**Kick-off memo: 2 kW water electrolyser stack**

Builders of small hydrogen plants for laboratories and pilot lines want to make gas on site and stop changing bottles. They need an electrolyser stack with anion exchange membranes. Their plant supplies the pump, tank, separator, cooler, controls and power. We plan 300 stacks a year.

**Output**
- At least 430 NL/h of hydrogen at 50 A, at no more than 4.8 kWh/Nm³.
- Hydrogen at up to 10 bar, with the electrolyte at about 1 bar. Each new stack is proof-tested at 15 bar.

**Plant connections**
- The supply gives 50 A continuously, 80 A in peaks and 60 V at most. The plant earths its negative pole together with the stack's outer metalwork.
- Electrolyte is 0.1 M potassium hydroxide, normally at 50 °C and at most at 80 °C. The pump delivers 4 L/min and can spend 0.2 bar in the stack. This loop is the only cooling, and the liquid may warm by 10 K.
- Tubes arrive from the rear: 3/8 in for electrolyte, 1/4 in for hydrogen, with double-ferrule fittings.
- Power cables end in M6 lugs and arrive from above. The plant reads every cell's voltage with clip-on leads, also from above.

**Room and handling**
- The indoor bay is 210 mm wide, 240 mm high and 300 mm long.
- Dry mass is at most 22 kg, as one fitter lifts the stack.
- Membranes wear out. We must be able to open the stack, replace them and use the structural parts again.

**Our shop**
We are a precision metal and plastics shop. One fitter builds each stack with hand spanners and a 5-tonne press. We can tap parallel pipe threads only.

The designer's answer:

Sizes are in millimetres.

## What the brief fixes

One cell makes 0.418 NL/h per ampere, so 20.9 NL/h at 50 A. The target needs 21 cells in series. The worst case allows 2.2 V a cell, so 60 V permits 27. I take 23: 481 NL/h, and 50.6 V at most.

The hard load cases are 9 bar across a thin film, a 15 bar proof test, and a pack that grows at 80 °C and later creeps.

## Design decisions

**1. Bipolar cells in series.** Cells in parallel would need 23 × 50 = 1,150 A, which the supply cannot give. In series, one nickel plate serves two neighbouring cells.

**2. Electrode area follows from the energy limit.** A 50 cm² cathode would run at 1 A/cm² at rated current. I allow 2.2 V there, which is 5.3 kWh/Nm³ and too much. A cathode of diameter 100 has 78.5 cm² and runs at 0.64 A/cm². The anode is 113 across (100 cm²), so that its rim can lie under the membrane seal.

**3. Round electrodes, manifolds in the corners.** A 100 square anode would end 3 mm from the hydrogen manifolds. Moving these out by 10 for seals would make the end plates 210 wide and fill the bay. Round electrodes leave the corners free, within plates 160 square and end plates 190 square. Electrolyte enters low and leaves high on one diagonal, so bubbles rise with it. Hydrogen leaves low on the other, with its condensate. Its upper port is plugged in service; opened, it gives a through path for purging.

**4. Pressed channels.** Plates with channels cut in both faces would be about 2.4 thick. Twenty-two of them would add nearly 7 kg and break the 22 kg limit. I press 17 upright ribs, 0.8 high at a pitch of 6, into 0.8 nickel sheet. Electrolyte rises between the ribs, and their hollow backs drain the hydrogen side. Perforated nickel screens, 0.5 thick, bridge the channels and the hollows.

**5. Frames set the height, rubber only seals.** If flat gaskets carried the clamp, 46 of them at ±0.1 could shift the pack length by 4.6, and electrode pressure would be unknown. Each glass-filled PPS frame is therefore a 4.2 stop. Its gaskets are 2 thick in grooves 1.5 deep, a squeeze of 25%. Frame and plate make a cell pitch of 5. In the window, a knitted nickel cushion, 2.2 free and 1.7 fitted, presses the electrodes at about 0.5 MPa and follows their set.

**6. The membrane is pinched on a backed rim.** A 105 × 1.5 O-ring presses the film on the anode's rim, which is backed by the screen and, beneath that, by the shelf of a moulded ring. The felt's edge thus stays outside the hydrogen. The film is cut after it has swollen. Its border has 0.1 of play in height, so the clamp does not crush it. The seal is squeezed 23%, or 30% if hydrogen closes that play.

**7. Equal flow to 23 cells.** Each frame has a 3 × 0.8 slot from manifold to header. In parallel the slots give 53 mm², against 40 mm² in the inlet fitting. Twelve graded notches low in the ring share the liquid among the channels, and twelve above collect it. At 80 A the heat is (50.6 − 23 × 1.48) × 80 = 1.3 kW, which warms 4 L/min by about 5 K. No cooling layers are needed.

**8. Twelve sprung rods.** The hydrogen acts on about 16,000 mm² inside the gasket, so 10 bar gives 16 kN. Seals and cushions add about 9 kN. The pack needs 25 kN in service and 33 kN at proof. I set 40 kN, which the 5-tonne press can also relieve at service.

- Four corner rods would put 165 MPa into a 15 thick end plate at 50 kN hot, close to the 170 MPa proof stress of 316L. Twelve M8 rods, three a side, bring this to about 78 to 85 MPa.
- With bare nuts, rods and pack give back only about 0.16 at 40 kN (estimated). An expected creep of 0.15 would leave them almost slack. Sixteen disc springs per rod, four nested in each of four packs, have 1.4 of travel and use 0.84. Each rod pulls 4 × 825 N = 3.3 kN.

**9. Minus at the wet end.** Electrolyte wets the port plate, which the plant ties to minus. The negative collector therefore lies at that end. Glass-filled polypropylene, 5 thick, separates each collector from its end plate. Copper tabs of 25 × 2 carry 80 A at 1.6 A/mm², and at 2.2 beside the lug hole. Twenty-two ears and the two tabs give every cell voltage.

## Making

- **Frames and rings, 6,900 a year each:** injection moulded. The frame's outline and through-openings have 1° of draft.
- **Bipolar plates, 6,600 a year:** blanked with trim stock, ribbed in a die, then pierced and trimmed, because pressing draws the sheet in. The anode end plate uses the same die.
- **Gaskets, 13,800 a year:** cut from EPDM sheet on a steel-rule die. Pips hold them in grooves that face down.
- **Anodes and screens:** blanked. The membrane is die-cut wet.
- **Collectors and cathode end plate:** laser-cut, since 300 a year of each pay for no die.
- **End plates and insulators:** milled. The 316L plates are ground flat first.
- **Rods, thrust washers, guide pins and sleeves:** rods are cut from 316 bar and threaded, washers laser-cut from 420 sheet and hardened, pins sawn and turned, sleeves cut from shrink tube.
- **Bought:** cathodes, cushions, O-rings, disc springs, nuts, washers, fittings and bonded seals. The seals suit our parallel G1/4 and G1/8 threads.

## Assembly

1. Press two PEEK guide pins into the blind plate. Fit rods, washers and threadlocked acorn nuts, then shrink on the sleeves. Stand the rods upright.
2. Add the blind insulator and positive collector.
3. On the bench, fill each frame with gaskets, membrane seal, wet membrane, anode, screen and ring, and cover it with its plate.
4. Turn each cell over onto the pins and lay the cathode in its window, then the cushion, already spot-welded to its screen.
5. Add the cathode end plate, negative collector, port insulator, their O-rings and the port plate. The loose pack is 154 high and the pins stand 160, so every layer is guided.
6. Close the pack in the press. Fit springs, thrust washers and greased nuts, and tighten crosswise to about 5 N m.
7. Screw in the fittings on their bonded seals, plug the upper gas port, and test for leaks and shorts. Run hot, cool, set the nuts again, then proof-test at 15 bar and look for leaks and shorts once more.

## Check against the brief

| Target | Verdict |
|---|---|
| 430 NL/h | To be tested; 481 by Faraday's law, which leaves about 10% for losses still to be measured |
| 4.8 kWh/Nm³ | To be tested; 40 V expected, so 2.0 kW / 0.481 = 4.2 |
| 60 V, 80 A | Voltage to be tested, 50.6 V expected at most; tabs met: at 2.2 A/mm² or less, 80 A makes only about 0.1 W in each |
| Minus and metalwork earthed | To be tested; the plant's earth lug goes on a free rod end, so measure continuity from there to both end plates |
| 10 bar | To be tested; about 34 kN expected after creep, 25 needed |
| 15 bar proof | To be tested; 40 kN on a freshly set stack, 33 needed |
| 0.2 bar at 4 L/min | To be tested; about 0.07 expected |
| 10 K | Met: about 5 K at 80 A |
| 80 °C electrolyte | To be tested; clamp expected to reach 50 kN, with the springs at 77% of their travel |
| 210 × 240 × 300 bay | Met: 190 × 215 × 256 |
| 22 kg | Met: end plates 8.2, nickel plates 4.4, all else about 7.1; under 20 kg |
| Tubes and lugs | Met: fittings for 3/8 and 1/4 in tube at the rear, tabs with holes of 7 for M6 on top |
| Voltage leads | To be tested; ears on top, but at a pitch of 5 they need narrow, insulated clips; ask the plant builders how wide theirs are, and stagger the ears if they don't fit |
| Reopening | Met: the pack is clamped, not glued; frames are reused |

Trade-offs and open points:

- The voltage ears are bare 0.8 sheet and bend at about 14 N at the tip. The next ear is 4.2 away, and touching it shorts a cell. This stays open: the ears need an insulating comb, which isn't in the model yet.
- The rod ends crowd the two lower tube nuts, which need a crowfoot or stubby spanner.
- Rods pass 1.5 from live plate edges, with 1 of that filled by sleeve. Repeat the test for shorts after the hot run.
- Moulded frames have weld lines across the gasket grooves. Inspect these on the first mouldings.
- Current leaking along the wet manifolds costs an estimated 15 W.
- The clamp depends on the second tightening after the hot run. If that is missed, hydrogen can escape; so the 15 bar proof of each new stack comes after it, as step 7 of the assembly sets out.

design.py (build123d, millimetres) builds the pieces and their assembly, and ends with product, the parts list, where each made piece names the folder of its shop programs. Its other words: bodies: what moves as one, the first standing still; joins: how the copies of a body hold; joints: a tree, each at 0 in the pose drawn; cables: drawn only; order: each copy with the way it comes from, and how far; show: about six seconds of the product at work; yearly: how many are made in a year; spec: the ratings, loads, sizes and flows of such a product; tools: tool points with their payload.

FILE: design.py
"""AEM water electrolyzer stack: 23 cells, 2 kW, 50 A at 40 V, 480 NL/h of hydrogen at up to 10 bar.

Each layer is built as it lies while the pack is stacked on the blind plate: underside on z = 0, +Z toward the
port plate, +Y toward the terminals. In the product the rods run along y, with the blind plate in front.
"""

import math

from build123d import *


# End plates
END_W = 190
END_T = 15
END_R = 10
END_CHAMFER = 0.5  # on the rims; also at the mouths of plain holes
DRILL_POINT = 140  # under the blind plate's pin seats
AXIS_Z = END_W / 2

# Tie rods, three a side
ROD_D = 8
ROD_L = 252
ROD_PITCH = 1.25
ROD_CHAMFER = 0.8
ROD_FRONT_THREAD = 20
ROD_REAR_THREAD = 85  # begins inside the spring pocket, so the nut can still be tightened on the shortest pack
ROD_HOLE = 9
ROD_STEP = 47.5
ROD_OFFSET = 85.5
SLEEVE_D = 10
SLEEVE_L = 127
SLEEVE_BORE = 7.9  # shrunk tight on the rod

# Acorn nuts with tapered crowns, thin nuts ISO 4035 and washers ISO 7089, all M8
NUT_AF = 13
NUT_H = 4  # the tension nuts behind the port plate: proof load 12.8 kN, for 4.2 at most
HEX_CHAMFER_ANGLE = 38
ACORN_HEX_H = 6.4
ACORN_H = 15
ACORN_D = 12.5  # at the foot of the crown
ACORN_TAPER = 9
ACORN_TIP_R = 4.5
ACORN_BORE_L = 11  # the rod is run home in it with threadlocker, so the two turn as one bolt
WASHER_ID, WASHER_OD, WASHER_T = 8.4, 16, 1.6

# Disc springs DIN 2093 A 16, pre-set and greased, in pockets of the port plate: four nested give 3.3 kN a rod and 40 kN in all.
# Four such packs have 1.4 of travel, and use 60% of it cold and 77% at 80 C. At 10 bar the pack needs 25 kN (hydrogen 16, seals 5,
# cathode backing 4), at a 15 bar proof 33. The nuts are set again after a hot run; 0.15 of later creep leaves 34 kN
DISC_ID, DISC_OD, DISC_T = 8.2, 16, 0.9
DISC_FREE_CONE, DISC_DEFLECTION = 0.35, 0.21
DISC_CONE = DISC_FREE_CONE - DISC_DEFLECTION
DISC_NEWTONS = 1010  # rated, at 75% of the cone; 825 as fitted
DISCS_NESTED = 4
DISC_PACKS = 4  # an even number, so that a rim bears at each end
DISC_PACK_H = DISCS_NESTED * DISC_T + DISC_CONE
HOT_CLAMP_NEWTONS = 50000  # at 80 C, where the pack has outgrown the rods by 0.28
THRUST_T = 2  # a hardened washer under each tension nut
POCKET_D, POCKET_H = 16.3, 13
POCKET_CHAMFER = 0.25

# Cell pack: plus at the blind plate and minus at the port plate, whose bores the electrolyte wets
CELLS = 23
CELL_PITCH = 5
PACK_W = 160
PACK_R = 3
SHEET_T = 0.8
FRAME_W = 154  # the plates' edges stand proud of the frames
INSULATOR_T = 5
INSULATOR_R = 0.5  # nearly square, so the corners stand proud of the plates' round ones
COLLECTOR_T = 2

# Terminal tabs, for M6 cable lugs
TAB_W = 25
TAB_H = 40
TAB_R = 5
TAB_HOLE = 7
TAB_X = (PACK_W - TAB_W) / 2
TAB_HOLE_Y = PACK_W / 2 + TAB_H - TAB_W / 2

# Cell voltage ears
EAR_W = 13
EAR_H = 20
EAR_X = 30
EAR_R = 3
EAR_ROOT_R = 2

# Manifolds: electrolyte on one diagonal, hydrogen on the other
LIQUID_OFFSET = 60
GAS_OFFSET = 55
LIQUID_D = 12
GAS_D = 8
LIQUID_ANGLE = 45
GAS_ANGLE = -45
INLET, OUTLET = (-LIQUID_OFFSET, -LIQUID_OFFSET), (LIQUID_OFFSET, LIQUID_OFFSET)
GAS_OUTLET, GAS_PLUGGED = (GAS_OFFSET, -GAS_OFFSET), (-GAS_OFFSET, GAS_OFFSET)
LIQUID_PORTS = [INLET, OUTLET]
GAS_PORTS = [GAS_OUTLET, GAS_PLUGGED]
PORTS = LIQUID_PORTS + GAS_PORTS

# Electrodes: anode 100 cm2, cathode 79 cm2
ANODE_D, ANODE_T = 113, 0.3
CATHODE_D, CATHODE_T = 100, 0.3
MEMBRANE_D, MEMBRANE_T = 120, 0.1  # fully swollen: the film is soaked first, then cut and laid in wet
SCREEN_T = 0.5  # half-hard perforated nickel on both faces of a plate: it bridges the channels and the ribs' hollow backs
BACKING_T, BACKING_FREE_T = 1.7, 2.2  # an elastic cushion: it presses the layers together at 0.5 MPa, and follows them as they set
PLAY = 0.4  # on the diameter, round electrodes and guide pins

# Flow field: upright ribs pressed toward the anode; their hollow backs drain the cathode
RIBS = 17
RIB_PITCH = 6
RIB_W = 4.8
RIB_H = 0.8
RIB_SLOPE = 45
RIB_R = 0.8
FIELD_D = 102  # round the ribs' feet

# Anode ring: it lies on the plate round the ribs, and centres screen and anode in its pocket
RING_D = MEMBRANE_D
RING_BORE = 104  # its shelf fills the room between screen and plate, and so backs the anode's rim
RING_POCKET_H = ANODE_T + SCREEN_T
RING_T = RING_POCKET_H + RIB_H
RING_PLAY = 0.3  # a side
NOTCH_WS = (3, 3, 2, 2, 1.5, 1.5)  # from the middle channel outward: each channel gets liquid by its length
LUG_WS = (10, 6)  # unequal and above the middle, so the ring goes in one way only
LUG_X, LUG_Y = 62.5, 10
LUG_R = 1

# Cell frame: ring and membrane lie in its nest, where the seal in the ledge pinches the membrane on the anode's rim
FRAME_T = CELL_PITCH - SHEET_T
BORDER_PLAY = 0.1  # over the wet membrane: the frame takes the clamp, and the film's border can slide
CATHODE_Z = RING_T + MEMBRANE_T
NEST_H = CATHODE_Z + BORDER_PLAY
ROOT_R = 0.5  # round the floors of the frame's recesses
DRAFT = 1
SLOT_W = 3  # the 23 slots lie in parallel: 53 mm2 in all
SLOT_H = RIB_H
GAS_SLOT_H = 0.6
GALLERY_ID, GALLERY_OD = 108, 113
GALLERY_SLOTS = 8
HEADER_ID, HEADER_OD = 119, 130
HEADER_H = 2.5
HEADER_DAM = 72  # between the lower and the upper header, so that the liquid must cross the field

# Seals, drawn at their free thickness; their grooves set the squeeze
GASKET_W, GASKET_T = 3, 2  # press-cured sheet of 60 Shore A, within 0.1 of its thickness: squeezed 18 to 31%
GROOVE_W, GROOVE_H = 5, 1.5
GASKET_D = 138  # middle line
LOBE_W = 21  # middle line round a manifold
LOBE_R = 1
LOBE_SPAN = 2 * math.hypot(LIQUID_OFFSET, LIQUID_OFFSET)
PIPS = 12  # round the cell, and one more on each lobe: they centre the gasket and hold it in a groove that faces down
PIP_W = 1.5
PIP_GRIP = 0.2  # a side
MEMBRANE_SEAL_ID, MEMBRANE_SEAL_CORD = 105, 1.5  # it bears on the anode's backed rim: no edge or gap lies under hydrogen pressure
MEMBRANE_SEAL_OD = MEMBRANE_SEAL_ID + 2 * MEMBRANE_SEAL_CORD
MEMBRANE_GROOVE_W, MEMBRANE_GROOVE_H = 2.2, 1.05  # squeezed 23%, and 30% once the hydrogen has closed the border's play
ORING_ID, ORING_CORD = 18, 2.5
ORING_OD = ORING_ID + 2 * ORING_CORD
ORING_GROOVE_W, ORING_GROOVE_H = 3.3, 2

# Guide pins, on which the layers are stacked
PIN_D = 8
PIN_L = 168  # the loose pack is 154 high: the pins enter the port plate before the press bears, and end up through it
PIN_HOLE = PIN_D + PLAY
PIN_BORE = 6  # reamed H7 in the blind plate
PIN_BORE_L = 9
PIN_PILOT, PIN_PILOT_L = 5.8, 10
PIN_SPIGOT_D = PIN_BORE + 0.06  # pressed in up to its shoulder
PIN_SPIGOT_L = 8
PIN_LEAD_ANGLE = 20
PIN_LEAD_L = 1
PIN_NOSE_L = 3
PIN_X, PIN_Y = 69, 38
PINS = [(-PIN_X, PIN_Y), (PIN_X, -PIN_Y)]

# Bonded seals under the fittings: a stainless ring with an EPDM lip
LIQUID_BONDED = dict(bore=13.74, ring_bore=16.2, outside=20.57)
GAS_BONDED = dict(bore=10.37, ring_bore=12.35, outside=15.88)
BONDED_T = 2.03
BONDED_LIP = 0.3  # stands proud of the ring on both sides until the fitting is tight
PORT_CHAMFER = 0.25  # stays inside the lip

# Double-ferrule fittings for 3/8 and 1/4 in tube, in ISO 1179-1 ports with ISO 228-1 threads; heights from the port face
LIQUID_FITTING = dict(name="G1/4", thread=13.16, pitch=1.337, engaged=9, tapped=12.5, core=11.8, hex_h=8, hex_af=19,
                      nut_thread=14.3, body_top=23.5, nut_af=17.5, nut_h=14.5, top=31, tube=9.6, tube_depth=17, bore=7.1)
GAS_FITTING = dict(name="G1/8", thread=9.73, pitch=0.907, engaged=6, tapped=8.5, core=8.8, hex_h=6, hex_af=14.3,
                   nut_thread=11.1, body_top=19, nut_af=14.3, nut_h=12.5, top=26.5, tube=6.4, tube_depth=15, bore=4.8)
FITTED_PORTS = [(LIQUID_FITTING, LIQUID_PORTS), (GAS_FITTING, GAS_PORTS)]
TUBE_NUT_PITCH = 1.27
FITTING_NECK = 2
FERRULE_L = 2.5
FERRULE_ANGLE = 20
FERRULE_NOSE = 0.3

# Levels in the pack, from the blind plate's inner face
ANODE_END_LEVEL = INSULATOR_T + COLLECTOR_T
CELL_LEVELS = [ANODE_END_LEVEL + SHEET_T + k * CELL_PITCH for k in range(CELLS)]
NEGATIVE_LEVEL = CELL_LEVELS[-1] + CELL_PITCH
PACK_L = NEGATIVE_LEVEL + COLLECTOR_T + INSULATOR_T
PORT_INNER_Y = END_T + PACK_L
PORT_FACE_Y = PORT_INNER_Y + END_T
ROD_START_Y = -WASHER_T - ACORN_BORE_L
ROD_END_Y = ROD_START_Y + ROD_L
POCKET_Y = PORT_FACE_Y - POCKET_H
THRUST_Y = POCKET_Y + DISC_PACKS * DISC_PACK_H
NUT_Y = THRUST_Y + THRUST_T

ROD_ROW = (-ROD_STEP, 0, ROD_STEP)
RODS = ([(a, ROD_OFFSET) for a in ROD_ROW] + [(ROD_OFFSET, -a) for a in ROD_ROW]
        + [(-a, -ROD_OFFSET) for a in ROD_ROW] + [(-ROD_OFFSET, a) for a in ROD_ROW])  # clockwise from the top left

ON_BASE = (Align.CENTER, Align.CENTER, Align.MIN)


# ---------------------------------------------------------------- shared outlines


def layer_holes(liquid_d=LIQUID_D, gas_d=GAS_D, ported=True):
    """The two guide pin holes of a layer, and its four manifold holes."""
    with BuildSketch() as holes:
        with Locations(*PINS):
            Circle(PIN_HOLE / 2)
        if ported:
            with Locations(*LIQUID_PORTS):
                Circle(liquid_d / 2)
            with Locations(*GAS_PORTS):
                Circle(gas_d / 2)
    return holes.sketch


def gasket_track(width, open_angle):
    """A band round the cell and all four manifolds; the two on the diagonal at open_angle stay open to the cell."""
    with BuildSketch() as shut:
        SlotCenterToCenter(LOBE_SPAN, LOBE_W - width, rotation=open_angle + 90)
        Circle((GASKET_D + width) / 2, mode=Mode.SUBTRACT)
    with BuildSketch() as room:
        Circle((GASKET_D - width) / 2)
        SlotCenterToCenter(LOBE_SPAN, LOBE_W - width, rotation=open_angle)
    with BuildSketch() as track:
        Circle((GASKET_D + width) / 2)
        for angle in (open_angle, open_angle + 90):
            SlotCenterToCenter(LOBE_SPAN, LOBE_W + width, rotation=angle)
        add([shut.sketch, room.sketch], mode=Mode.SUBTRACT)
        necks = [v for v in track.edges().filter_by(GeomType.LINE).vertices() if math.hypot(v.X, v.Y) < LOBE_SPAN / 2]
        fillet(necks, LOBE_R)
    return track.sketch


def rib_outlines(width):
    """The ribs in plan, each as long as the round field allows."""
    reach = (FIELD_D - RIB_W) / 2
    with BuildSketch() as ribs:
        for k in range(RIBS):
            x = (k - (RIBS - 1) / 2) * RIB_PITCH
            with Locations((x, 0)):
                SlotCenterToCenter(round(2 * math.sqrt(reach**2 - x**2)), width, rotation=90)
    return ribs.sketch


def ring_outline(play=0):
    """The anode ring with its two lugs; with play, its nest in the frame."""
    with BuildSketch() as outline:
        Circle(RING_D / 2 + play)
        for side, width in zip((1, -1), LUG_WS):
            with Locations((side * LUG_X / 2, LUG_Y)):
                RectangleRounded(LUG_X + 2 * play, width + 2 * play, LUG_R + play)
        roots = [v for v in outline.edges().filter_by(GeomType.LINE).vertices() if math.isclose(math.hypot(v.X, v.Y), RING_D / 2 + play, abs_tol=0.01)]
        fillet(roots, LUG_R - play)
    return outline.sketch


def hexagon(across_flats, height):
    """A nut's hexagon, its corners chamfered at both ends."""
    flat, corner = across_flats / 2, across_flats / math.sqrt(3)
    drop = (corner - flat) * math.tan(math.radians(HEX_CHAMFER_ANGLE))
    with BuildPart() as body:
        with BuildSketch():
            RegularPolygon(corner, 6)
        extrude(amount=height)
        with BuildSketch(Plane.XZ):
            Polygon((flat, 0), (2 * corner - flat, 0), (2 * corner - flat, 2 * drop), align=None)
            Polygon((flat, height), (2 * corner - flat, height - 2 * drop), (2 * corner - flat, height), align=None)
        revolve(axis=Axis.Z, mode=Mode.SUBTRACT)
    return body.part


def disc(diameter, thickness, bore=0):
    with BuildPart() as body:
        with BuildSketch():
            Circle(diameter / 2)
            if bore:
                Circle(bore / 2, mode=Mode.SUBTRACT)
        extrude(amount=thickness)
    return body.part


def o_ring(bore, cord):
    with BuildPart() as ring:
        Torus((bore + cord) / 2, cord / 2)
    return ring.part


# ---------------------------------------------------------------- clamping frame


def drilled(diameter, depth):
    """What a drill takes out, from z = 0 upward: the full diameter to the depth, and its point."""
    r = diameter / 2
    with BuildPart() as hole:
        with BuildSketch(Plane.XZ):
            Polygon((0, 0), (r, 0), (r, depth), (0, depth + r / math.tan(math.radians(DRILL_POINT / 2))), align=None)
        revolve(axis=Axis.Z)
    return hole.part


def mouths(face, *diameters):
    """The edges at which holes of these diameters open in a face."""
    return [e for e in face.edges().filter_by(GeomType.CIRCLE) if any(math.isclose(2 * e.radius, d) for d in diameters)]


def end_plate():
    """What both end plates share: the outline and the rod holes."""
    with BuildPart() as plate:
        with BuildSketch():
            RectangleRounded(END_W, END_W, END_R)
            with Locations(*RODS):
                Circle(ROD_HOLE / 2, mode=Mode.SUBTRACT)
        extrude(amount=END_T)
        chamfer(plate.edges().filter_by(Plane.XY), END_CHAMFER)
    return plate.part


def make_blind_plate():
    blank, pilot = end_plate(), drilled(PIN_PILOT, PIN_PILOT_L)
    with BuildPart() as plate:
        add(blank)
        with Locations(Plane.XY.offset(END_T)), Locations(*PINS):  # seats of the guide pins
            add(pilot, rotation=(180, 0, 0), mode=Mode.SUBTRACT)
            Hole(PIN_BORE / 2, PIN_BORE_L)
        chamfer(mouths(plate.faces().sort_by(Axis.Z)[-1], PIN_BORE), END_CHAMFER)
    return plate.part


def make_port_plate():
    blank = end_plate()
    port_face = Plane.XY.offset(END_T)
    with BuildPart() as plate:
        add(blank)
        with Locations(*PINS):  # the guide pins slide through these
            Hole(PIN_HOLE / 2)
        chamfer(mouths(plate.part, PIN_HOLE), END_CHAMFER)
        with Locations(port_face), Locations(*RODS):  # pockets of the disc springs
            Hole(POCKET_D / 2, POCKET_H)
        chamfer(mouths(plate.faces().sort_by(Axis.Z)[-1], POCKET_D), POCKET_CHAMFER)
        for fitting, ports in FITTED_PORTS:  # ports G1/4 and G1/8
            with Locations(port_face), Locations(*ports):
                Hole(fitting["core"] / 2)
                Hole(fitting["thread"] / 2, fitting["tapped"])
            chamfer(mouths(plate.faces().sort_by(Axis.Z)[-1], fitting["thread"]), PORT_CHAMFER)
            chamfer(mouths(plate.faces().sort_by(Axis.Z)[0], fitting["core"]), END_CHAMFER)
    return plate.part


def make_tie_rod():
    with BuildPart() as rod:
        Cylinder(ROD_D / 2, ROD_L, align=ON_BASE)
        chamfer(rod.edges().filter_by(GeomType.CIRCLE), ROD_CHAMFER)
    return rod.part


def make_rod_sleeve():
    return disc(SLEEVE_D, SLEEVE_L, bore=SLEEVE_BORE)


def make_thrust_washer():
    return disc(DISC_OD, THRUST_T, bore=WASHER_ID)


def make_guide_pin():
    """Spigot below; its tapered nose finds the layers' holes."""
    r, spigot, slope = PIN_D / 2, PIN_SPIGOT_D / 2, math.tan(math.radians(PIN_LEAD_ANGLE))
    with BuildPart() as pin:
        with BuildSketch(Plane.XZ):
            Polygon((0, 0), (spigot - PIN_LEAD_L * slope, 0), (spigot, PIN_LEAD_L), (spigot, PIN_SPIGOT_L), (r, PIN_SPIGOT_L),
                    (r, PIN_L - PIN_NOSE_L), (r - PIN_NOSE_L * slope, PIN_L), (0, PIN_L), align=None)
        revolve(axis=Axis.Z)
    return pin.part


# ---------------------------------------------------------------- ends of the pack


def plain_layer(thickness, corner_r, ported):
    holes = layer_holes(ported=ported)
    with BuildPart() as sheet:
        with BuildSketch():
            RectangleRounded(PACK_W, PACK_W, corner_r)
            add(holes, mode=Mode.SUBTRACT)
        extrude(amount=thickness)
    return sheet.part


def make_port_insulator():
    blank = plain_layer(INSULATOR_T, INSULATOR_R, ported=True)
    with BuildPart() as sheet:
        add(blank)
        with BuildSketch(Plane.XY.offset(INSULATOR_T)):  # grooves of the O-rings that seal it to the port plate
            with Locations(*PORTS):
                Circle(ORING_OD / 2)
                Circle(ORING_OD / 2 - ORING_GROOVE_W, mode=Mode.SUBTRACT)
        extrude(amount=-ORING_GROOVE_H, mode=Mode.SUBTRACT)
    return sheet.part


def make_blind_insulator():
    return plain_layer(INSULATOR_T, INSULATOR_R, ported=False)  # behind the blind plate


def make_cathode_end_plate():
    return plain_layer(SHEET_T, PACK_R, ported=True)


def collector(side, holes):
    """A plate whose terminal tab carries on its right (1) or left (-1) edge."""
    with BuildPart() as plate:
        with BuildSketch() as outline:
            Rectangle(PACK_W, PACK_W)
            with Locations((side * TAB_X, (PACK_W + TAB_H) / 2)):
                Rectangle(TAB_W, TAB_H)
            foot, shoulder, _ = outline.vertices().group_by(Axis.Y)
            fillet(foot + shoulder, PACK_R)
            fillet(outline.vertices().group_by(Axis.Y)[-1], TAB_R)
            with Locations((side * TAB_X, TAB_HOLE_Y)):  # takes an M6 cable lug
                Circle(TAB_HOLE / 2, mode=Mode.SUBTRACT)
            add(holes, mode=Mode.SUBTRACT)
        extrude(amount=COLLECTOR_T)
    return plate.part


def make_positive_collector():
    return collector(-1, layer_holes(ported=False))


def make_negative_collector():
    """Its four large holes are the glands of O-rings, which keep the copper dry."""
    return collector(1, layer_holes(ORING_OD, ORING_OD))


# ---------------------------------------------------------------- cells


def bipolar_blank():
    holes = layer_holes()
    with BuildPart() as blank:
        with BuildSketch() as outline:
            RectangleRounded(PACK_W, PACK_W, PACK_R)
            with Locations((EAR_X, (PACK_W + EAR_H) / 2)):
                Rectangle(EAR_W, EAR_H)
            root, tip = outline.vertices().filter_by_position(Axis.X, EAR_X - EAR_W, EAR_X + EAR_W).group_by(Axis.Y)
            fillet(root, EAR_ROOT_R)
            fillet(outline.vertices().group_by(Axis.Y)[-1], EAR_R)
            add(holes, mode=Mode.SUBTRACT)
        extrude(amount=SHEET_T)
    return blank.part


def ribbed(blank):
    """The blank with the flow field pressed into it, at an even thickness."""
    ribs = rib_outlines(RIB_W)
    hollows = rib_outlines(RIB_W - 2 * SHEET_T * math.tan(math.radians(RIB_SLOPE / 2)))
    with BuildPart() as plate:
        add(blank)
        extrude(Pos(0, 0, SHEET_T) * ribs, amount=RIB_H, taper=90 - RIB_SLOPE)
        extrude(hollows, amount=RIB_H, taper=90 - RIB_SLOPE, mode=Mode.SUBTRACT)
        for radius, heights in ((RIB_R, (SHEET_T, RIB_H)), (RIB_R + SHEET_T, (0, SHEET_T + RIB_H))):
            field = [e for e in plate.edges().filter_by(Plane.XY) if e.center().length < ANODE_D / 2]
            fillet([e for e in field if any(math.isclose(e.center().Z, z, abs_tol=0.01) for z in heights)], radius)
    return plate.part


def make_bipolar_plate():
    return ribbed(bipolar_blank())


def make_anode_end_plate():
    return ribbed(plain_layer(SHEET_T, PACK_R, ported=False))


def recess(sketch, depth, root=ROOT_R):
    """What a moulded recess takes out, upward from z = 0, or downward if its depth is negative."""
    with BuildPart() as hollow:
        extrude(sketch, amount=depth)
        fillet(hollow.edges().group_by(Axis.Z)[-1 if depth > 0 else 0], root)
    return hollow.part


def frame_slab():
    """The cell frame before its recesses: outline, manifolds, pin holes and the cathode's window, all drafted."""
    holes = layer_holes()
    with BuildPart() as slab:
        with BuildSketch():
            RectangleRounded(FRAME_W, FRAME_W, PACK_R)
        extrude(amount=FRAME_T, taper=DRAFT)
        with BuildSketch():
            add(holes)
            Circle((CATHODE_D + PLAY) / 2)
        extrude(amount=FRAME_T, taper=-DRAFT, mode=Mode.SUBTRACT)
    return slab.part


def make_cell_frame():
    """Anode face below, cathode face above; its thickness is the stop for seals and electrodes."""
    with BuildSketch() as gallery:  # gathers the hydrogen round the window, with a slot to each gas manifold
        Circle(GALLERY_OD / 2)
        Circle(GALLERY_ID / 2, mode=Mode.SUBTRACT)
        with PolarLocations(0, GALLERY_SLOTS // 2, angular_range=180):
            Rectangle((GALLERY_ID + GALLERY_OD) / 2, SLOT_W)
        Rectangle(2 * math.hypot(*GAS_OUTLET), SLOT_W, rotation=GAS_ANGLE)
    with BuildSketch() as headers:  # below and above the anode ring, outside the membrane seal
        Circle(HEADER_OD / 2)
        Circle(HEADER_ID / 2, mode=Mode.SUBTRACT)
        Rectangle(FRAME_W, HEADER_DAM, mode=Mode.SUBTRACT)
    with BuildSketch() as slots:  # they meter the electrolyte evenly to the cells
        Rectangle(2 * math.hypot(*INLET), SLOT_W, rotation=LIQUID_ANGLE)
    with BuildSketch() as seal_groove:
        Circle(MEMBRANE_SEAL_OD / 2)
        Circle(MEMBRANE_SEAL_OD / 2 - MEMBRANE_GROOVE_W, mode=Mode.SUBTRACT)
    slab = frame_slab()
    in_anode_face = [recess(ring_outline(RING_PLAY), NEST_H, RING_PLAY), recess(headers.sketch, HEADER_H),
                     recess(slots.sketch, SLOT_H), recess(gasket_track(GROOVE_W, LIQUID_ANGLE), GROOVE_H)]
    in_cathode_face = [recess(gallery.sketch, -GAS_SLOT_H), recess(gasket_track(GROOVE_W, GAS_ANGLE), -GROOVE_H)]
    in_ledge = recess(seal_groove.sketch, MEMBRANE_GROOVE_H)
    with BuildPart() as frame:
        add(slab)
        add(in_anode_face, mode=Mode.SUBTRACT)
        with Locations((0, 0, FRAME_T)):
            add(in_cathode_face, mode=Mode.SUBTRACT)
        with Locations((0, 0, NEST_H)):
            add(in_ledge, mode=Mode.SUBTRACT)
    return frame.part


def ring_blank():
    """The anode ring before its notches, with the anode's pocket in its upper face."""
    outline = ring_outline()
    with BuildPart() as ring:
        extrude(outline, amount=RING_T)
        with Locations((0, 0, RING_T)):
            CounterBoreHole(RING_BORE / 2, (ANODE_D + PLAY) / 2, RING_POCKET_H)
    return ring.part


def make_anode_ring():
    """Membrane face above; the lower face lies on the plate, notched in line with its channels."""
    blank = ring_blank()
    with BuildPart() as ring:
        add(blank)
        with BuildSketch():
            for k, width in enumerate(NOTCH_WS):
                with GridLocations((2 * k + 1) * RIB_PITCH, 0, 2, 1):
                    Rectangle(width, HEADER_OD)
        extrude(amount=RIB_H, mode=Mode.SUBTRACT)
    return ring.part


def make_cell_gasket():
    """As it lies in the anode face; a quarter turn fits it to the cathode face, and neither groove takes it the other way."""
    track = gasket_track(GASKET_W, LIQUID_ANGLE)
    with BuildPart() as gasket:
        with BuildSketch():
            add(track)
            for radius, count, start in ((GASKET_D / 2, PIPS, 0), ((LOBE_SPAN + LOBE_W) / 2, len(PORTS), LIQUID_ANGLE)):
                with PolarLocations(radius, count, start):
                    SlotOverall(GROOVE_W + 2 * PIP_GRIP, PIP_W)
        extrude(amount=GASKET_T)
    return gasket.part


def make_membrane():
    return disc(MEMBRANE_D, MEMBRANE_T)


def make_anode():
    return disc(ANODE_D, ANODE_T)  # porous felt, drawn solid


def make_anode_screen():
    return disc(ANODE_D, SCREEN_T)  # holes of 1 at a pitch of 1.75, drawn solid


def make_cathode_screen():
    return disc(CATHODE_D, SCREEN_T)  # the same perforated sheet, drawn solid


# ---------------------------------------------------------------- bought parts


def make_cathode():
    return disc(CATHODE_D, CATHODE_T)  # porous paper, drawn solid


def make_cathode_backing():
    return disc(CATHODE_D, BACKING_T)  # open knitted wire, drawn solid


def make_membrane_seal():
    return o_ring(MEMBRANE_SEAL_ID, MEMBRANE_SEAL_CORD)


def make_acorn_nut():
    base = hexagon(NUT_AF, ACORN_HEX_H)
    with BuildPart() as nut:
        add(base)
        with BuildSketch(Plane.XY.offset(ACORN_HEX_H)):
            Circle(ACORN_D / 2)
        extrude(amount=ACORN_H - ACORN_HEX_H, taper=ACORN_TAPER)
        fillet(nut.edges().sort_by(Axis.Z)[-1], ACORN_TIP_R)
        Hole(ROD_D / 2, ACORN_BORE_L)
    return nut.part


def make_tension_nut():
    base = hexagon(NUT_AF, NUT_H)
    with BuildPart() as nut:
        add(base)
        Hole(ROD_D / 2)
    return nut.part


def make_washer():
    return disc(WASHER_OD, WASHER_T, bore=WASHER_ID)


def make_disc_spring():
    with BuildPart() as spring:
        with BuildSketch(Plane.XZ):
            Polygon((DISC_OD / 2, 0), (DISC_OD / 2, DISC_T), (DISC_ID / 2, DISC_CONE + DISC_T), (DISC_ID / 2, DISC_CONE), align=None)
        revolve(axis=Axis.Z)
    return spring.part


def make_port_seal():
    return o_ring(ORING_ID, ORING_CORD)


def bonded_lip(seal):
    """Drawn free: highest near the bore, sloping to the steel ring."""
    r, root = seal["bore"] / 2, seal["ring_bore"] / 2
    below = [(r, BONDED_T / 3), (r + (root - r) / 4, -BONDED_LIP), ((r + root) / 2, -BONDED_LIP), (root, 0)]
    with BuildPart() as lip:
        with BuildSketch(Plane.XZ):
            Polygon(*below, *[(x, BONDED_T - z) for x, z in reversed(below)], align=None)
        revolve(axis=Axis.Z)
    return lip.part


def make_liquid_seal_ring():
    return disc(LIQUID_BONDED["outside"], BONDED_T, bore=LIQUID_BONDED["ring_bore"])


def make_liquid_seal_lip():
    return bonded_lip(LIQUID_BONDED)


def make_hydrogen_seal_ring():
    return disc(GAS_BONDED["outside"], BONDED_T, bore=GAS_BONDED["ring_bore"])


def make_hydrogen_seal_lip():
    return bonded_lip(GAS_BONDED)


def ferrule_cone(f):
    """The cone on which a fitting's front ferrule seats."""
    nose = f["tube"] / 2 + FERRULE_NOSE
    with BuildPart() as cone:
        with Locations((0, 0, f["body_top"] - FERRULE_L)):
            Cone(nose, nose + FERRULE_L * math.tan(math.radians(FERRULE_ANGLE)), FERRULE_L, align=ON_BASE)
    return cone.part


def fitting_body(f):
    flats, seat = hexagon(f["hex_af"], f["hex_h"]), ferrule_cone(f)
    neck_z = BONDED_T + f["hex_h"]
    with BuildPart() as body:
        with Locations((0, 0, -f["engaged"])):
            Cylinder(f["thread"] / 2, f["engaged"] + BONDED_T, align=ON_BASE)
        with Locations((0, 0, BONDED_T)):
            add(flats)
        with Locations((0, 0, neck_z)):
            Cylinder((f["nut_thread"] - FITTING_NECK) / 2, FITTING_NECK, align=ON_BASE)
        with Locations((0, 0, neck_z + FITTING_NECK)):
            Cylinder(f["nut_thread"] / 2, f["body_top"] - neck_z - FITTING_NECK, align=ON_BASE)
        Hole(f["bore"] / 2)
        with Locations((0, 0, f["top"])):
            Hole(f["tube"] / 2, f["tube_depth"])
        add(seat, mode=Mode.SUBTRACT)
    return body.part


def fitting_nut(f, plug=False):
    """The nut with its ferrules; a plug has a solid cone in their place."""
    flats, ferrules = hexagon(f["nut_af"], f["nut_h"]), ferrule_cone(f)
    foot = f["top"] - f["nut_h"]
    with BuildPart() as nut:
        with Locations((0, 0, foot)):
            add(flats)
            Hole(f["nut_thread"] / 2, f["body_top"] - foot)
        add(ferrules)  # loose rings, drawn as one with the nut
        if not plug:
            with Locations((0, 0, f["top"])):
                Hole(f["tube"] / 2, f["nut_h"])
    return nut.part


def make_liquid_fitting():
    return fitting_body(LIQUID_FITTING)


def make_liquid_tube_nut():
    return fitting_nut(LIQUID_FITTING)


def make_hydrogen_fitting():
    return fitting_body(GAS_FITTING)


def make_hydrogen_tube_nut():
    return fitting_nut(GAS_FITTING)


def make_hydrogen_plug():
    return fitting_nut(GAS_FITTING, plug=True)


# ---------------------------------------------------------------- places in the product


def point(at, y):
    """A place on a layer, which is drawn as seen from the port plate."""
    return [-at[0], y, AXIS_Z + at[1]]


def forward(y, at):
    """A piece whose +Z points to the front."""
    return Pos(*point(at, y)) * Rot(90, 0, 0)


def rearward(y, at, turn=0):
    """A piece whose +Z points to the rear and +Y upward."""
    return Pos(*point(at, y)) * Rot(-90, 0, 0) * Rot(0, 0, 180 + turn)


def layer(level, at=(0, 0), turn=0):
    return rearward(END_T + level, at, turn)


def disc_place(pack, k, at):
    """The packs point to the rear and to the front in turn: a rim on the pocket's floor, a rim under the thrust washer."""
    if pack % 2:
        return forward(POCKET_Y + pack * DISC_PACK_H + (k + 1) * DISC_T + DISC_CONE, at)
    return rearward(POCKET_Y + pack * DISC_PACK_H + k * DISC_T, at)

if __name__ == "__main__":
    tie_rod, rod_sleeve, guide_pin, thrust_washer = make_tie_rod(), make_rod_sleeve(), make_guide_pin(), make_thrust_washer()
    acorn_nut, tension_nut, washer, disc_spring = make_acorn_nut(), make_tension_nut(), make_washer(), make_disc_spring()
    bipolar_plate, cell_frame, anode_ring = make_bipolar_plate(), make_cell_frame(), make_anode_ring()
    cell_gasket, membrane_seal, port_seal = make_cell_gasket(), make_membrane_seal(), make_port_seal()
    membrane, anode, cathode, cathode_backing = make_membrane(), make_anode(), make_cathode(), make_cathode_backing()
    anode_screen, cathode_screen = make_anode_screen(), make_cathode_screen()
    liquid_fitting, liquid_tube_nut, hydrogen_fitting = make_liquid_fitting(), make_liquid_tube_nut(), make_hydrogen_fitting()
    liquid_seal_ring, liquid_seal_lip = make_liquid_seal_ring(), make_liquid_seal_lip()
    hydrogen_seal_ring, hydrogen_seal_lip = make_hydrogen_seal_ring(), make_hydrogen_seal_lip()
    assembly = Compound(children=[
        layer(-END_T) * make_blind_plate(),  # Blind plate-1
        *[layer(-PIN_SPIGOT_L, at) * guide_pin for at in PINS],  # Guide pin
        layer(0) * make_blind_insulator(),  # Blind insulator-1
        layer(INSULATOR_T) * make_positive_collector(),  # Positive collector-1
        layer(ANODE_END_LEVEL) * make_anode_end_plate(),  # Anode end plate-1
        *[layer(s) * cell_frame for s in CELL_LEVELS],  # Cell frame
        *[layer(s + z + (GROOVE_H - GASKET_T) / 2, turn=turn) * cell_gasket for s in CELL_LEVELS for z, turn in ((0, 0), (FRAME_T - GROOVE_H, 90))],  # Cell gasket
        *[layer(s) * anode_ring for s in CELL_LEVELS],  # Anode ring
        *[layer(s + RIB_H) * anode_screen for s in CELL_LEVELS],  # Anode screen
        *[layer(s + RIB_H + SCREEN_T) * anode for s in CELL_LEVELS],  # Anode
        *[layer(s + RING_T) * membrane for s in CELL_LEVELS],  # Membrane
        *[layer(s + (CATHODE_Z + NEST_H + MEMBRANE_GROOVE_H) / 2) * membrane_seal for s in CELL_LEVELS],  # Membrane seal
        *[layer(s + CATHODE_Z) * cathode for s in CELL_LEVELS],  # Cathode
        *[layer(s + CATHODE_Z + CATHODE_T) * cathode_backing for s in CELL_LEVELS],  # Cathode backing
        *[layer(s + FRAME_T - SCREEN_T) * cathode_screen for s in CELL_LEVELS],  # Cathode screen
        *[layer(s + FRAME_T) * bipolar_plate for s in CELL_LEVELS[:-1]],  # Bipolar plate
        layer(CELL_LEVELS[-1] + FRAME_T) * make_cathode_end_plate(),  # Cathode end plate-1
        layer(NEGATIVE_LEVEL) * make_negative_collector(),  # Negative collector-1
        layer(NEGATIVE_LEVEL + COLLECTOR_T) * make_port_insulator(),  # Port insulator-1
        *[layer(level, at) * port_seal for level in (NEGATIVE_LEVEL + COLLECTOR_T / 2, PACK_L - ORING_GROOVE_H / 2) for at in PORTS],  # Port seal
        layer(PACK_L) * make_port_plate(),  # Port plate-1
        *[rearward(ROD_START_Y, at) * tie_rod for at in RODS],  # Tie rod
        *[rearward(END_T, at) * rod_sleeve for at in RODS],  # Rod sleeve
        *[forward(0, at) * washer for at in RODS],  # Washer
        *[forward(-WASHER_T, at) * acorn_nut for at in RODS],  # Acorn nut
        *[disc_place(pack, k, at) * disc_spring for pack in range(DISC_PACKS) for k in range(DISCS_NESTED) for at in RODS],  # Disc spring
        *[rearward(THRUST_Y, at) * thrust_washer for at in RODS],  # Thrust washer
        *[rearward(NUT_Y, at, turn=0 if at[0] in ROD_ROW else 90) * tension_nut for at in RODS],  # Tension nut
        *[rearward(PORT_FACE_Y, at) * liquid_seal_ring for at in LIQUID_PORTS],  # Liquid seal ring
        *[rearward(PORT_FACE_Y, at) * liquid_seal_lip for at in LIQUID_PORTS],  # Liquid seal lip
        *[rearward(PORT_FACE_Y, at) * hydrogen_seal_ring for at in GAS_PORTS],  # Hydrogen seal ring
        *[rearward(PORT_FACE_Y, at) * hydrogen_seal_lip for at in GAS_PORTS],  # Hydrogen seal lip
        *[rearward(PORT_FACE_Y, at) * liquid_fitting for at in LIQUID_PORTS],  # Liquid fitting
        *[rearward(PORT_FACE_Y, at) * liquid_tube_nut for at in LIQUID_PORTS],  # Liquid tube nut
        *[rearward(PORT_FACE_Y, at) * hydrogen_fitting for at in GAS_PORTS],  # Hydrogen fitting
        rearward(PORT_FACE_Y, GAS_OUTLET) * make_hydrogen_tube_nut(),  # Hydrogen tube nut-1
        rearward(PORT_FACE_Y, GAS_PLUGGED) * make_hydrogen_plug(),  # Hydrogen plug-1
    ])


# ---------------------------------------------------------------- product

FRONT, REAR = [0, -1, 0], [0, 1, 0]


def copies(name, count=len(RODS), first=1):
    return [f"{name}-{k}" for k in range(first, first + count)]


def thread(male, d, pitch, start, end, at=(0, 0)):
    return {"male": male, "d": d, "pitch": pitch, "from": [*at, start], "to": [*at, end]}


def fitting_threads(f):
    return [thread(True, f["thread"], f["pitch"], BONDED_T, -f["engaged"]),
            thread(True, f["nut_thread"], TUBE_NUT_PITCH, BONDED_T + f["hex_h"] + FITTING_NECK, f["body_top"])]


def tube_nut_threads(f):
    return [thread(False, f["nut_thread"], TUBE_NUT_PITCH, f["top"] - f["nut_h"], f["body_top"])]


def stacked(*names):
    """A step that lowers a layer between the rods and over the guide pins."""
    return {"put": list(names), "from": REAR, "travel": ROD_L}


def bench_step(name, way):
    return {"put": [name], "from": way, "travel": 2 * CELL_PITCH}


def cell_steps(n):
    """On the bench the frame lies nest up and takes its seals, the wet membrane, the ring with screen and anode (a magnet holds
    them in its pocket meanwhile) and the plate. Turned over, the cell goes on the pins, and the cathode's layers into its window."""
    plate = f"Bipolar plate-{n - 1}" if n > 1 else "Anode end plate-1"
    nested = [f"{name}-{n}" for name in ("Membrane seal", "Membrane", "Anode", "Anode screen", "Anode ring")]
    return [{"group": f"cell {n}", "steps": [{"put": [f"Cell frame-{n}"]}, bench_step(f"Cell gasket-{2 * n}", REAR),
                                             *[bench_step(name, FRONT) for name in (f"Cell gasket-{2 * n - 1}", *nested, plate)]]},
            {"group": f"backing {n}", "steps": [{"put": [f"Cathode screen-{n}"]}, bench_step(f"Cathode backing-{n}", FRONT)]},
            *[stacked(name) for name in (f"@cell {n}", f"Cathode-{n}", f"@backing {n}")]]


def nut_joint(name, at, y, pitch, turns):
    return {"name": name, "type": "screw", "on": "stack", "moves": name, "at": point(at, y), "axis": REAR, "pitch": pitch,
            "range": [0, 360 * turns], "comes_out": True}


TENSION_NUTS = [f"tension nut {k + 1}" for k in range(len(RODS))]
PORT_NUTS = {"inlet nut": ("Liquid tube nut-1", INLET), "outlet nut": ("Liquid tube nut-2", OUTLET),
             "hydrogen nut": ("Hydrogen tube nut-1", GAS_OUTLET), "hydrogen plug": ("Hydrogen plug-1", GAS_PLUGGED)}
PORT_NUT_TURNS = 8
TENSION_NUT_TURNS = math.ceil((ROD_END_Y - NUT_Y) / ROD_PITCH)
SHOW_TURNS = 40
HYDROGEN_BAR = 10
STAINLESS = {"material": "stainless steel 316", "finish": "stainless steel"}
NICKEL = {"material": "nickel alloy 200", "finish": "nickel"}
INSULATING = {"material": "PP-GF30", "finish": "white plastic"}  # filled, so that it hardly creeps under the preload at 80 C
EPDM = {"material": "rubber EPDM", "finish": "black rubber"}
LIQUID_UNIT = "double-ferrule tube fitting, 3/8 in tube x G1/4 male, stainless 316"
GAS_UNIT = "double-ferrule tube fitting, 1/4 in tube x G1/8 male, stainless 316"
LIQUID_SEAL_UNIT = "bonded seal G 1/4, 13.74 x 20.57 x 2.03, stainless 316 with EPDM, 400 bar"
GAS_SEAL_UNIT = "bonded seal G 1/8, 10.37 x 15.88 x 2.03, stainless 316 with EPDM, 400 bar"

product = {
    "name": "AEM water electrolyzer stack",
    "yearly": 300,
    "pieces": {
        "Port plate": {"folder": "port_plate", "material": "stainless steel 316L", "finish": "stainless steel",
                       "threads": [thread(False, f["thread"], f["pitch"], END_T, END_T - f["tapped"], at) for f, ports in FITTED_PORTS for at in ports]},
        "Blind plate": {"folder": "blind_plate", "material": "stainless steel 316L", "finish": "stainless steel"},
        "Tie rod": {"folder": "tie_rod", **STAINLESS,
                    "threads": [thread(True, ROD_D, ROD_PITCH, 0, ROD_FRONT_THREAD), thread(True, ROD_D, ROD_PITCH, ROD_L - ROD_REAR_THREAD, ROD_L)]},
        "Rod sleeve": {"folder": "rod_sleeve", "material": "LDPE", "finish": "#3a383b plastic"},  # cross-linked polyolefin shrink tube
        "Thrust washer": {"folder": "thrust_washer", "material": "stainless steel 420", "finish": "stainless steel"},
        "Guide pin": {"folder": "guide_pin", "material": "PEEK", "finish": "#b9a584 plastic"},
        "Port insulator": {"folder": "port_insulator", **INSULATING},
        "Blind insulator": {"folder": "blind_insulator", **INSULATING},
        "Negative collector": {"folder": "negative_collector", "material": "copper ETP", "finish": "nickel"},
        "Positive collector": {"folder": "positive_collector", "material": "copper ETP", "finish": "nickel"},
        "Cathode end plate": {"folder": "cathode_end_plate", **NICKEL},
        "Anode end plate": {"folder": "anode_end_plate", **NICKEL},
        "Bipolar plate": {"folder": "bipolar_plate", **NICKEL},
        "Cell frame": {"folder": "cell_frame", "material": "PPS-GF40", "finish": "black plastic"},
        "Anode ring": {"folder": "anode_ring", "material": "PPS-GF40", "finish": "black plastic"},
        "Cell gasket": {"folder": "cell_gasket", **EPDM},
        "Membrane": {"folder": "membrane", "material": "PSU", "finish": "#d9b56a plastic"},
        "Anode": {"folder": "anode", **NICKEL},  # sintered nickel felt, 60% porous, with nickel-iron hydroxide
        "Anode screen": {"folder": "anode_screen", **NICKEL},
        "Cathode screen": {"folder": "cathode_screen", **NICKEL},
        "Cathode": {"bought": f"gas diffusion electrode, 0.2 mg/cm2 platinum on carbon paper {CATHODE_T}, die-cut disc {CATHODE_D}",
                    "material": "graphite", "finish": "graphite", "grams": 1.1},
        "Cathode backing": {"bought": f"elastic cushion of knitted hard nickel wire, disc {CATHODE_D} x {BACKING_T} at 0.5 MPa, {BACKING_FREE_T} free", **NICKEL, "grams": 23},
        "Membrane seal": {"bought": f"ORING {MEMBRANE_SEAL_ID}x{MEMBRANE_SEAL_CORD}", **EPDM},
        "Port seal": {"bought": f"ORING {ORING_ID}x{ORING_CORD}", **EPDM},
        "Washer": {"bought": "ISO7089 M8", **STAINLESS},
        "Acorn nut": {"bought": f"acorn nut M{ROD_D}, {NUT_AF} across flats x {ACORN_H}, tapered crown, stainless A4", **STAINLESS, "grams": 9,
                      "threads": [thread(False, ROD_D, ROD_PITCH, 0, ACORN_BORE_L)]},
        "Tension nut": {"bought": "ISO4035 M8", **STAINLESS},
        "Disc spring": {"bought": f"disc spring DIN 2093 A, {DISC_OD} x {DISC_ID} x {DISC_T}, {DISC_NEWTONS} N",
                        "material": "spring steel 51CrV4", "finish": "phosphated, dark grey", "grams": 1.05},
        "Liquid seal ring": {"bought": LIQUID_SEAL_UNIT, **STAINLESS, "grams": 2},
        "Liquid seal lip": {"bought": LIQUID_SEAL_UNIT, **EPDM, "grams": 0.15},
        "Hydrogen seal ring": {"bought": GAS_SEAL_UNIT, **STAINLESS, "grams": 1.3},
        "Hydrogen seal lip": {"bought": GAS_SEAL_UNIT, **EPDM, "grams": 0.1},
        "Liquid fitting": {"bought": LIQUID_UNIT, **STAINLESS, "grams": 35, "threads": fitting_threads(LIQUID_FITTING)},
        "Liquid tube nut": {"bought": LIQUID_UNIT, **STAINLESS, "grams": 18, "threads": tube_nut_threads(LIQUID_FITTING)},
        "Hydrogen fitting": {"bought": GAS_UNIT, **STAINLESS, "grams": 16, "threads": fitting_threads(GAS_FITTING)},
        "Hydrogen tube nut": {"bought": GAS_UNIT, **STAINLESS, "grams": 12, "threads": tube_nut_threads(GAS_FITTING)},
        "Hydrogen plug": {"bought": "plug for a 1/4 in double-ferrule tube fitting, stainless 316", **STAINLESS, "grams": 15, "threads": tube_nut_threads(GAS_FITTING)},
    },
    "bodies": {"stack": ["Blind plate-1", "Port plate-1"],
               **{name: [copy] for name, copy in zip(TENSION_NUTS, copies("Tension nut"))},
               **{name: [copy] for name, (copy, _) in PORT_NUTS.items()}},
    "joins": [*[[sleeve, rod, "press"] for sleeve, rod in zip(copies("Rod sleeve"), copies("Tie rod"))],  # shrunk on by heat from a loose fit
              *[[nut, rod, "glue"] for nut, rod in zip(copies("Acorn nut"), copies("Tie rod"))],  # high-strength threadlocker
              *[[pin, "Blind plate-1", "press"] for pin in copies("Guide pin", len(PINS))],
              *[[backing, screen, "weld"] for backing, screen in zip(copies("Cathode backing", CELLS), copies("Cathode screen", CELLS))]],  # a few spots
    # 0 is tight. A tension nut also goes on past 0 as the pack settles, and its springs open 0.8 as it is run back
    "joints": [*[nut_joint(name, at, NUT_Y, ROD_PITCH, TENSION_NUT_TURNS) for name, at in zip(TENSION_NUTS, RODS)],
               *[nut_joint(name, at, PORT_FACE_Y, TUBE_NUT_PITCH, PORT_NUT_TURNS) for name, (_, at) in PORT_NUTS.items()]],
    # The blind plate lies on a block with the rods standing up, so everything goes on from above. A 5-tonne press closes the
    # pack by the middle of the port plate before the springs and the greased nuts go on
    "order": [
        {"put": ["Blind plate-1"]},
        {"put": copies("Guide pin", len(PINS)), "from": REAR, "travel": 20},
        {"put": copies("Tie rod"), "from": REAR, "travel": 40},
        {"put": copies("Washer"), "from": FRONT, "travel": 20},
        {"put": copies("Acorn nut"), "from": FRONT, "travel": 20},
        stacked(*copies("Rod sleeve")),
        stacked("Blind insulator-1"),
        stacked("Positive collector-1"),
        *[step for n in range(1, CELLS + 1) for step in cell_steps(n)],
        stacked("Cathode end plate-1"),
        stacked("Negative collector-1"),
        stacked(*copies("Port seal", len(PORTS))),
        stacked("Port insulator-1"),
        stacked(*copies("Port seal", len(PORTS), first=len(PORTS) + 1)),
        stacked("Port plate-1"),
        *[stacked(*copies("Disc spring", first=k * len(RODS) + 1)) for k in range(DISC_PACKS * DISCS_NESTED)],
        stacked(*copies("Thrust washer")),
        stacked(*copies("Tension nut")),
        *[stacked(f"{port} seal ring-{n}", f"{port} seal lip-{n}") for port in ("Liquid", "Hydrogen") for n in (1, 2)],
        stacked(*copies("Liquid fitting", 2), *copies("Hydrogen fitting", 2)),
        stacked(*[copy for copy, _ in PORT_NUTS.values()]),  # among the rod ends, the lower two take a crowfoot spanner
    ],
    "show": [*[{"move": {name: 360 * turns for name in PORT_NUTS}, "seconds": 1.2} for turns in (PORT_NUT_TURNS, 0)],
             *[{"move": {name: 360 * turns for name in TENSION_NUTS[k::len(ROD_ROW)]}, "seconds": 0.7} for k in (1, 0, 2) for turns in (SHOW_TURNS, 0)]],
    # Supply: an outside DC source, 50 A at 40 V (80 A and 50.6 V at most), on the user's M6 lugs. Plus enters the tab of the
    # positive collector, crosses 23 times plate, screen, anode, membrane, cathode, backing and screen, and leaves by the negative one.
    # The 22 ears take an outside cell voltage monitor. The stack has no motor, valve, sensor or cable of its own: fuse,
    # pressure relief and shutdowns belong to the plant, whose earth lug bonds the end plates by a free rod end.
    # The plant earths minus at the same point, never plus: the wetted port plate is then at the potential of the cell plate next to it.
    "cables": [],
    "spec": {
        "size": [END_W, None, AXIS_Z + PACK_W / 2 + TAB_H],
        "grams": 19000,  # drained
        "volts": 40, "amps": 50, "hz": 0, "watts": 2000, "watts_lost": 300,
        "ka": 0.1, "bil_kv": 0.8,  # estimates: the supply's current limit, and IEC 60664-1 category II up to 100 V
        "swap": {"pull": [0, 0, 1], "grip": "Port plate-1", "release": "tube nuts and terminal screws", "live": False, "tools": True},  # lifted by both end plates
        "cooling": "circulating electrolyte, 4 L/min", "ip": "IP00",
        "mates": [["Negative collector-1", "lug M6", point((TAB_X, TAB_HOLE_Y), PORT_INNER_Y - INSULATOR_T), REAR],
                  ["Positive collector-1", "lug M6", point((-TAB_X, TAB_HOLE_Y), END_T + INSULATOR_T), FRONT],
                  *[["Port plate-1", fitting["name"]] for fitting, _ in FITTED_PORTS]],
        "loads": [{"in": "Cell frame-1", "bar": HYDROGEN_BAR},  # the same in every frame
                  {"on": "Blind plate-1", "newtons": HOT_CLAMP_NEWTONS, "way": FRONT}],  # the preloaded pack, hot
        "flows": [{"of": "water with 0.1 M potassium hydroxide", "bar": 1, "in": point(INLET, PORT_FACE_Y + LIQUID_FITTING["body_top"]),
                   "out": point(OUTLET, PORT_FACE_Y + LIQUID_FITTING["body_top"])},
                  {"of": "hydrogen", "bar": HYDROGEN_BAR, "in": point(GAS_PLUGGED, PORT_FACE_Y), "out": point(GAS_OUTLET, PORT_FACE_Y + GAS_FITTING["body_top"])}],
    },
}
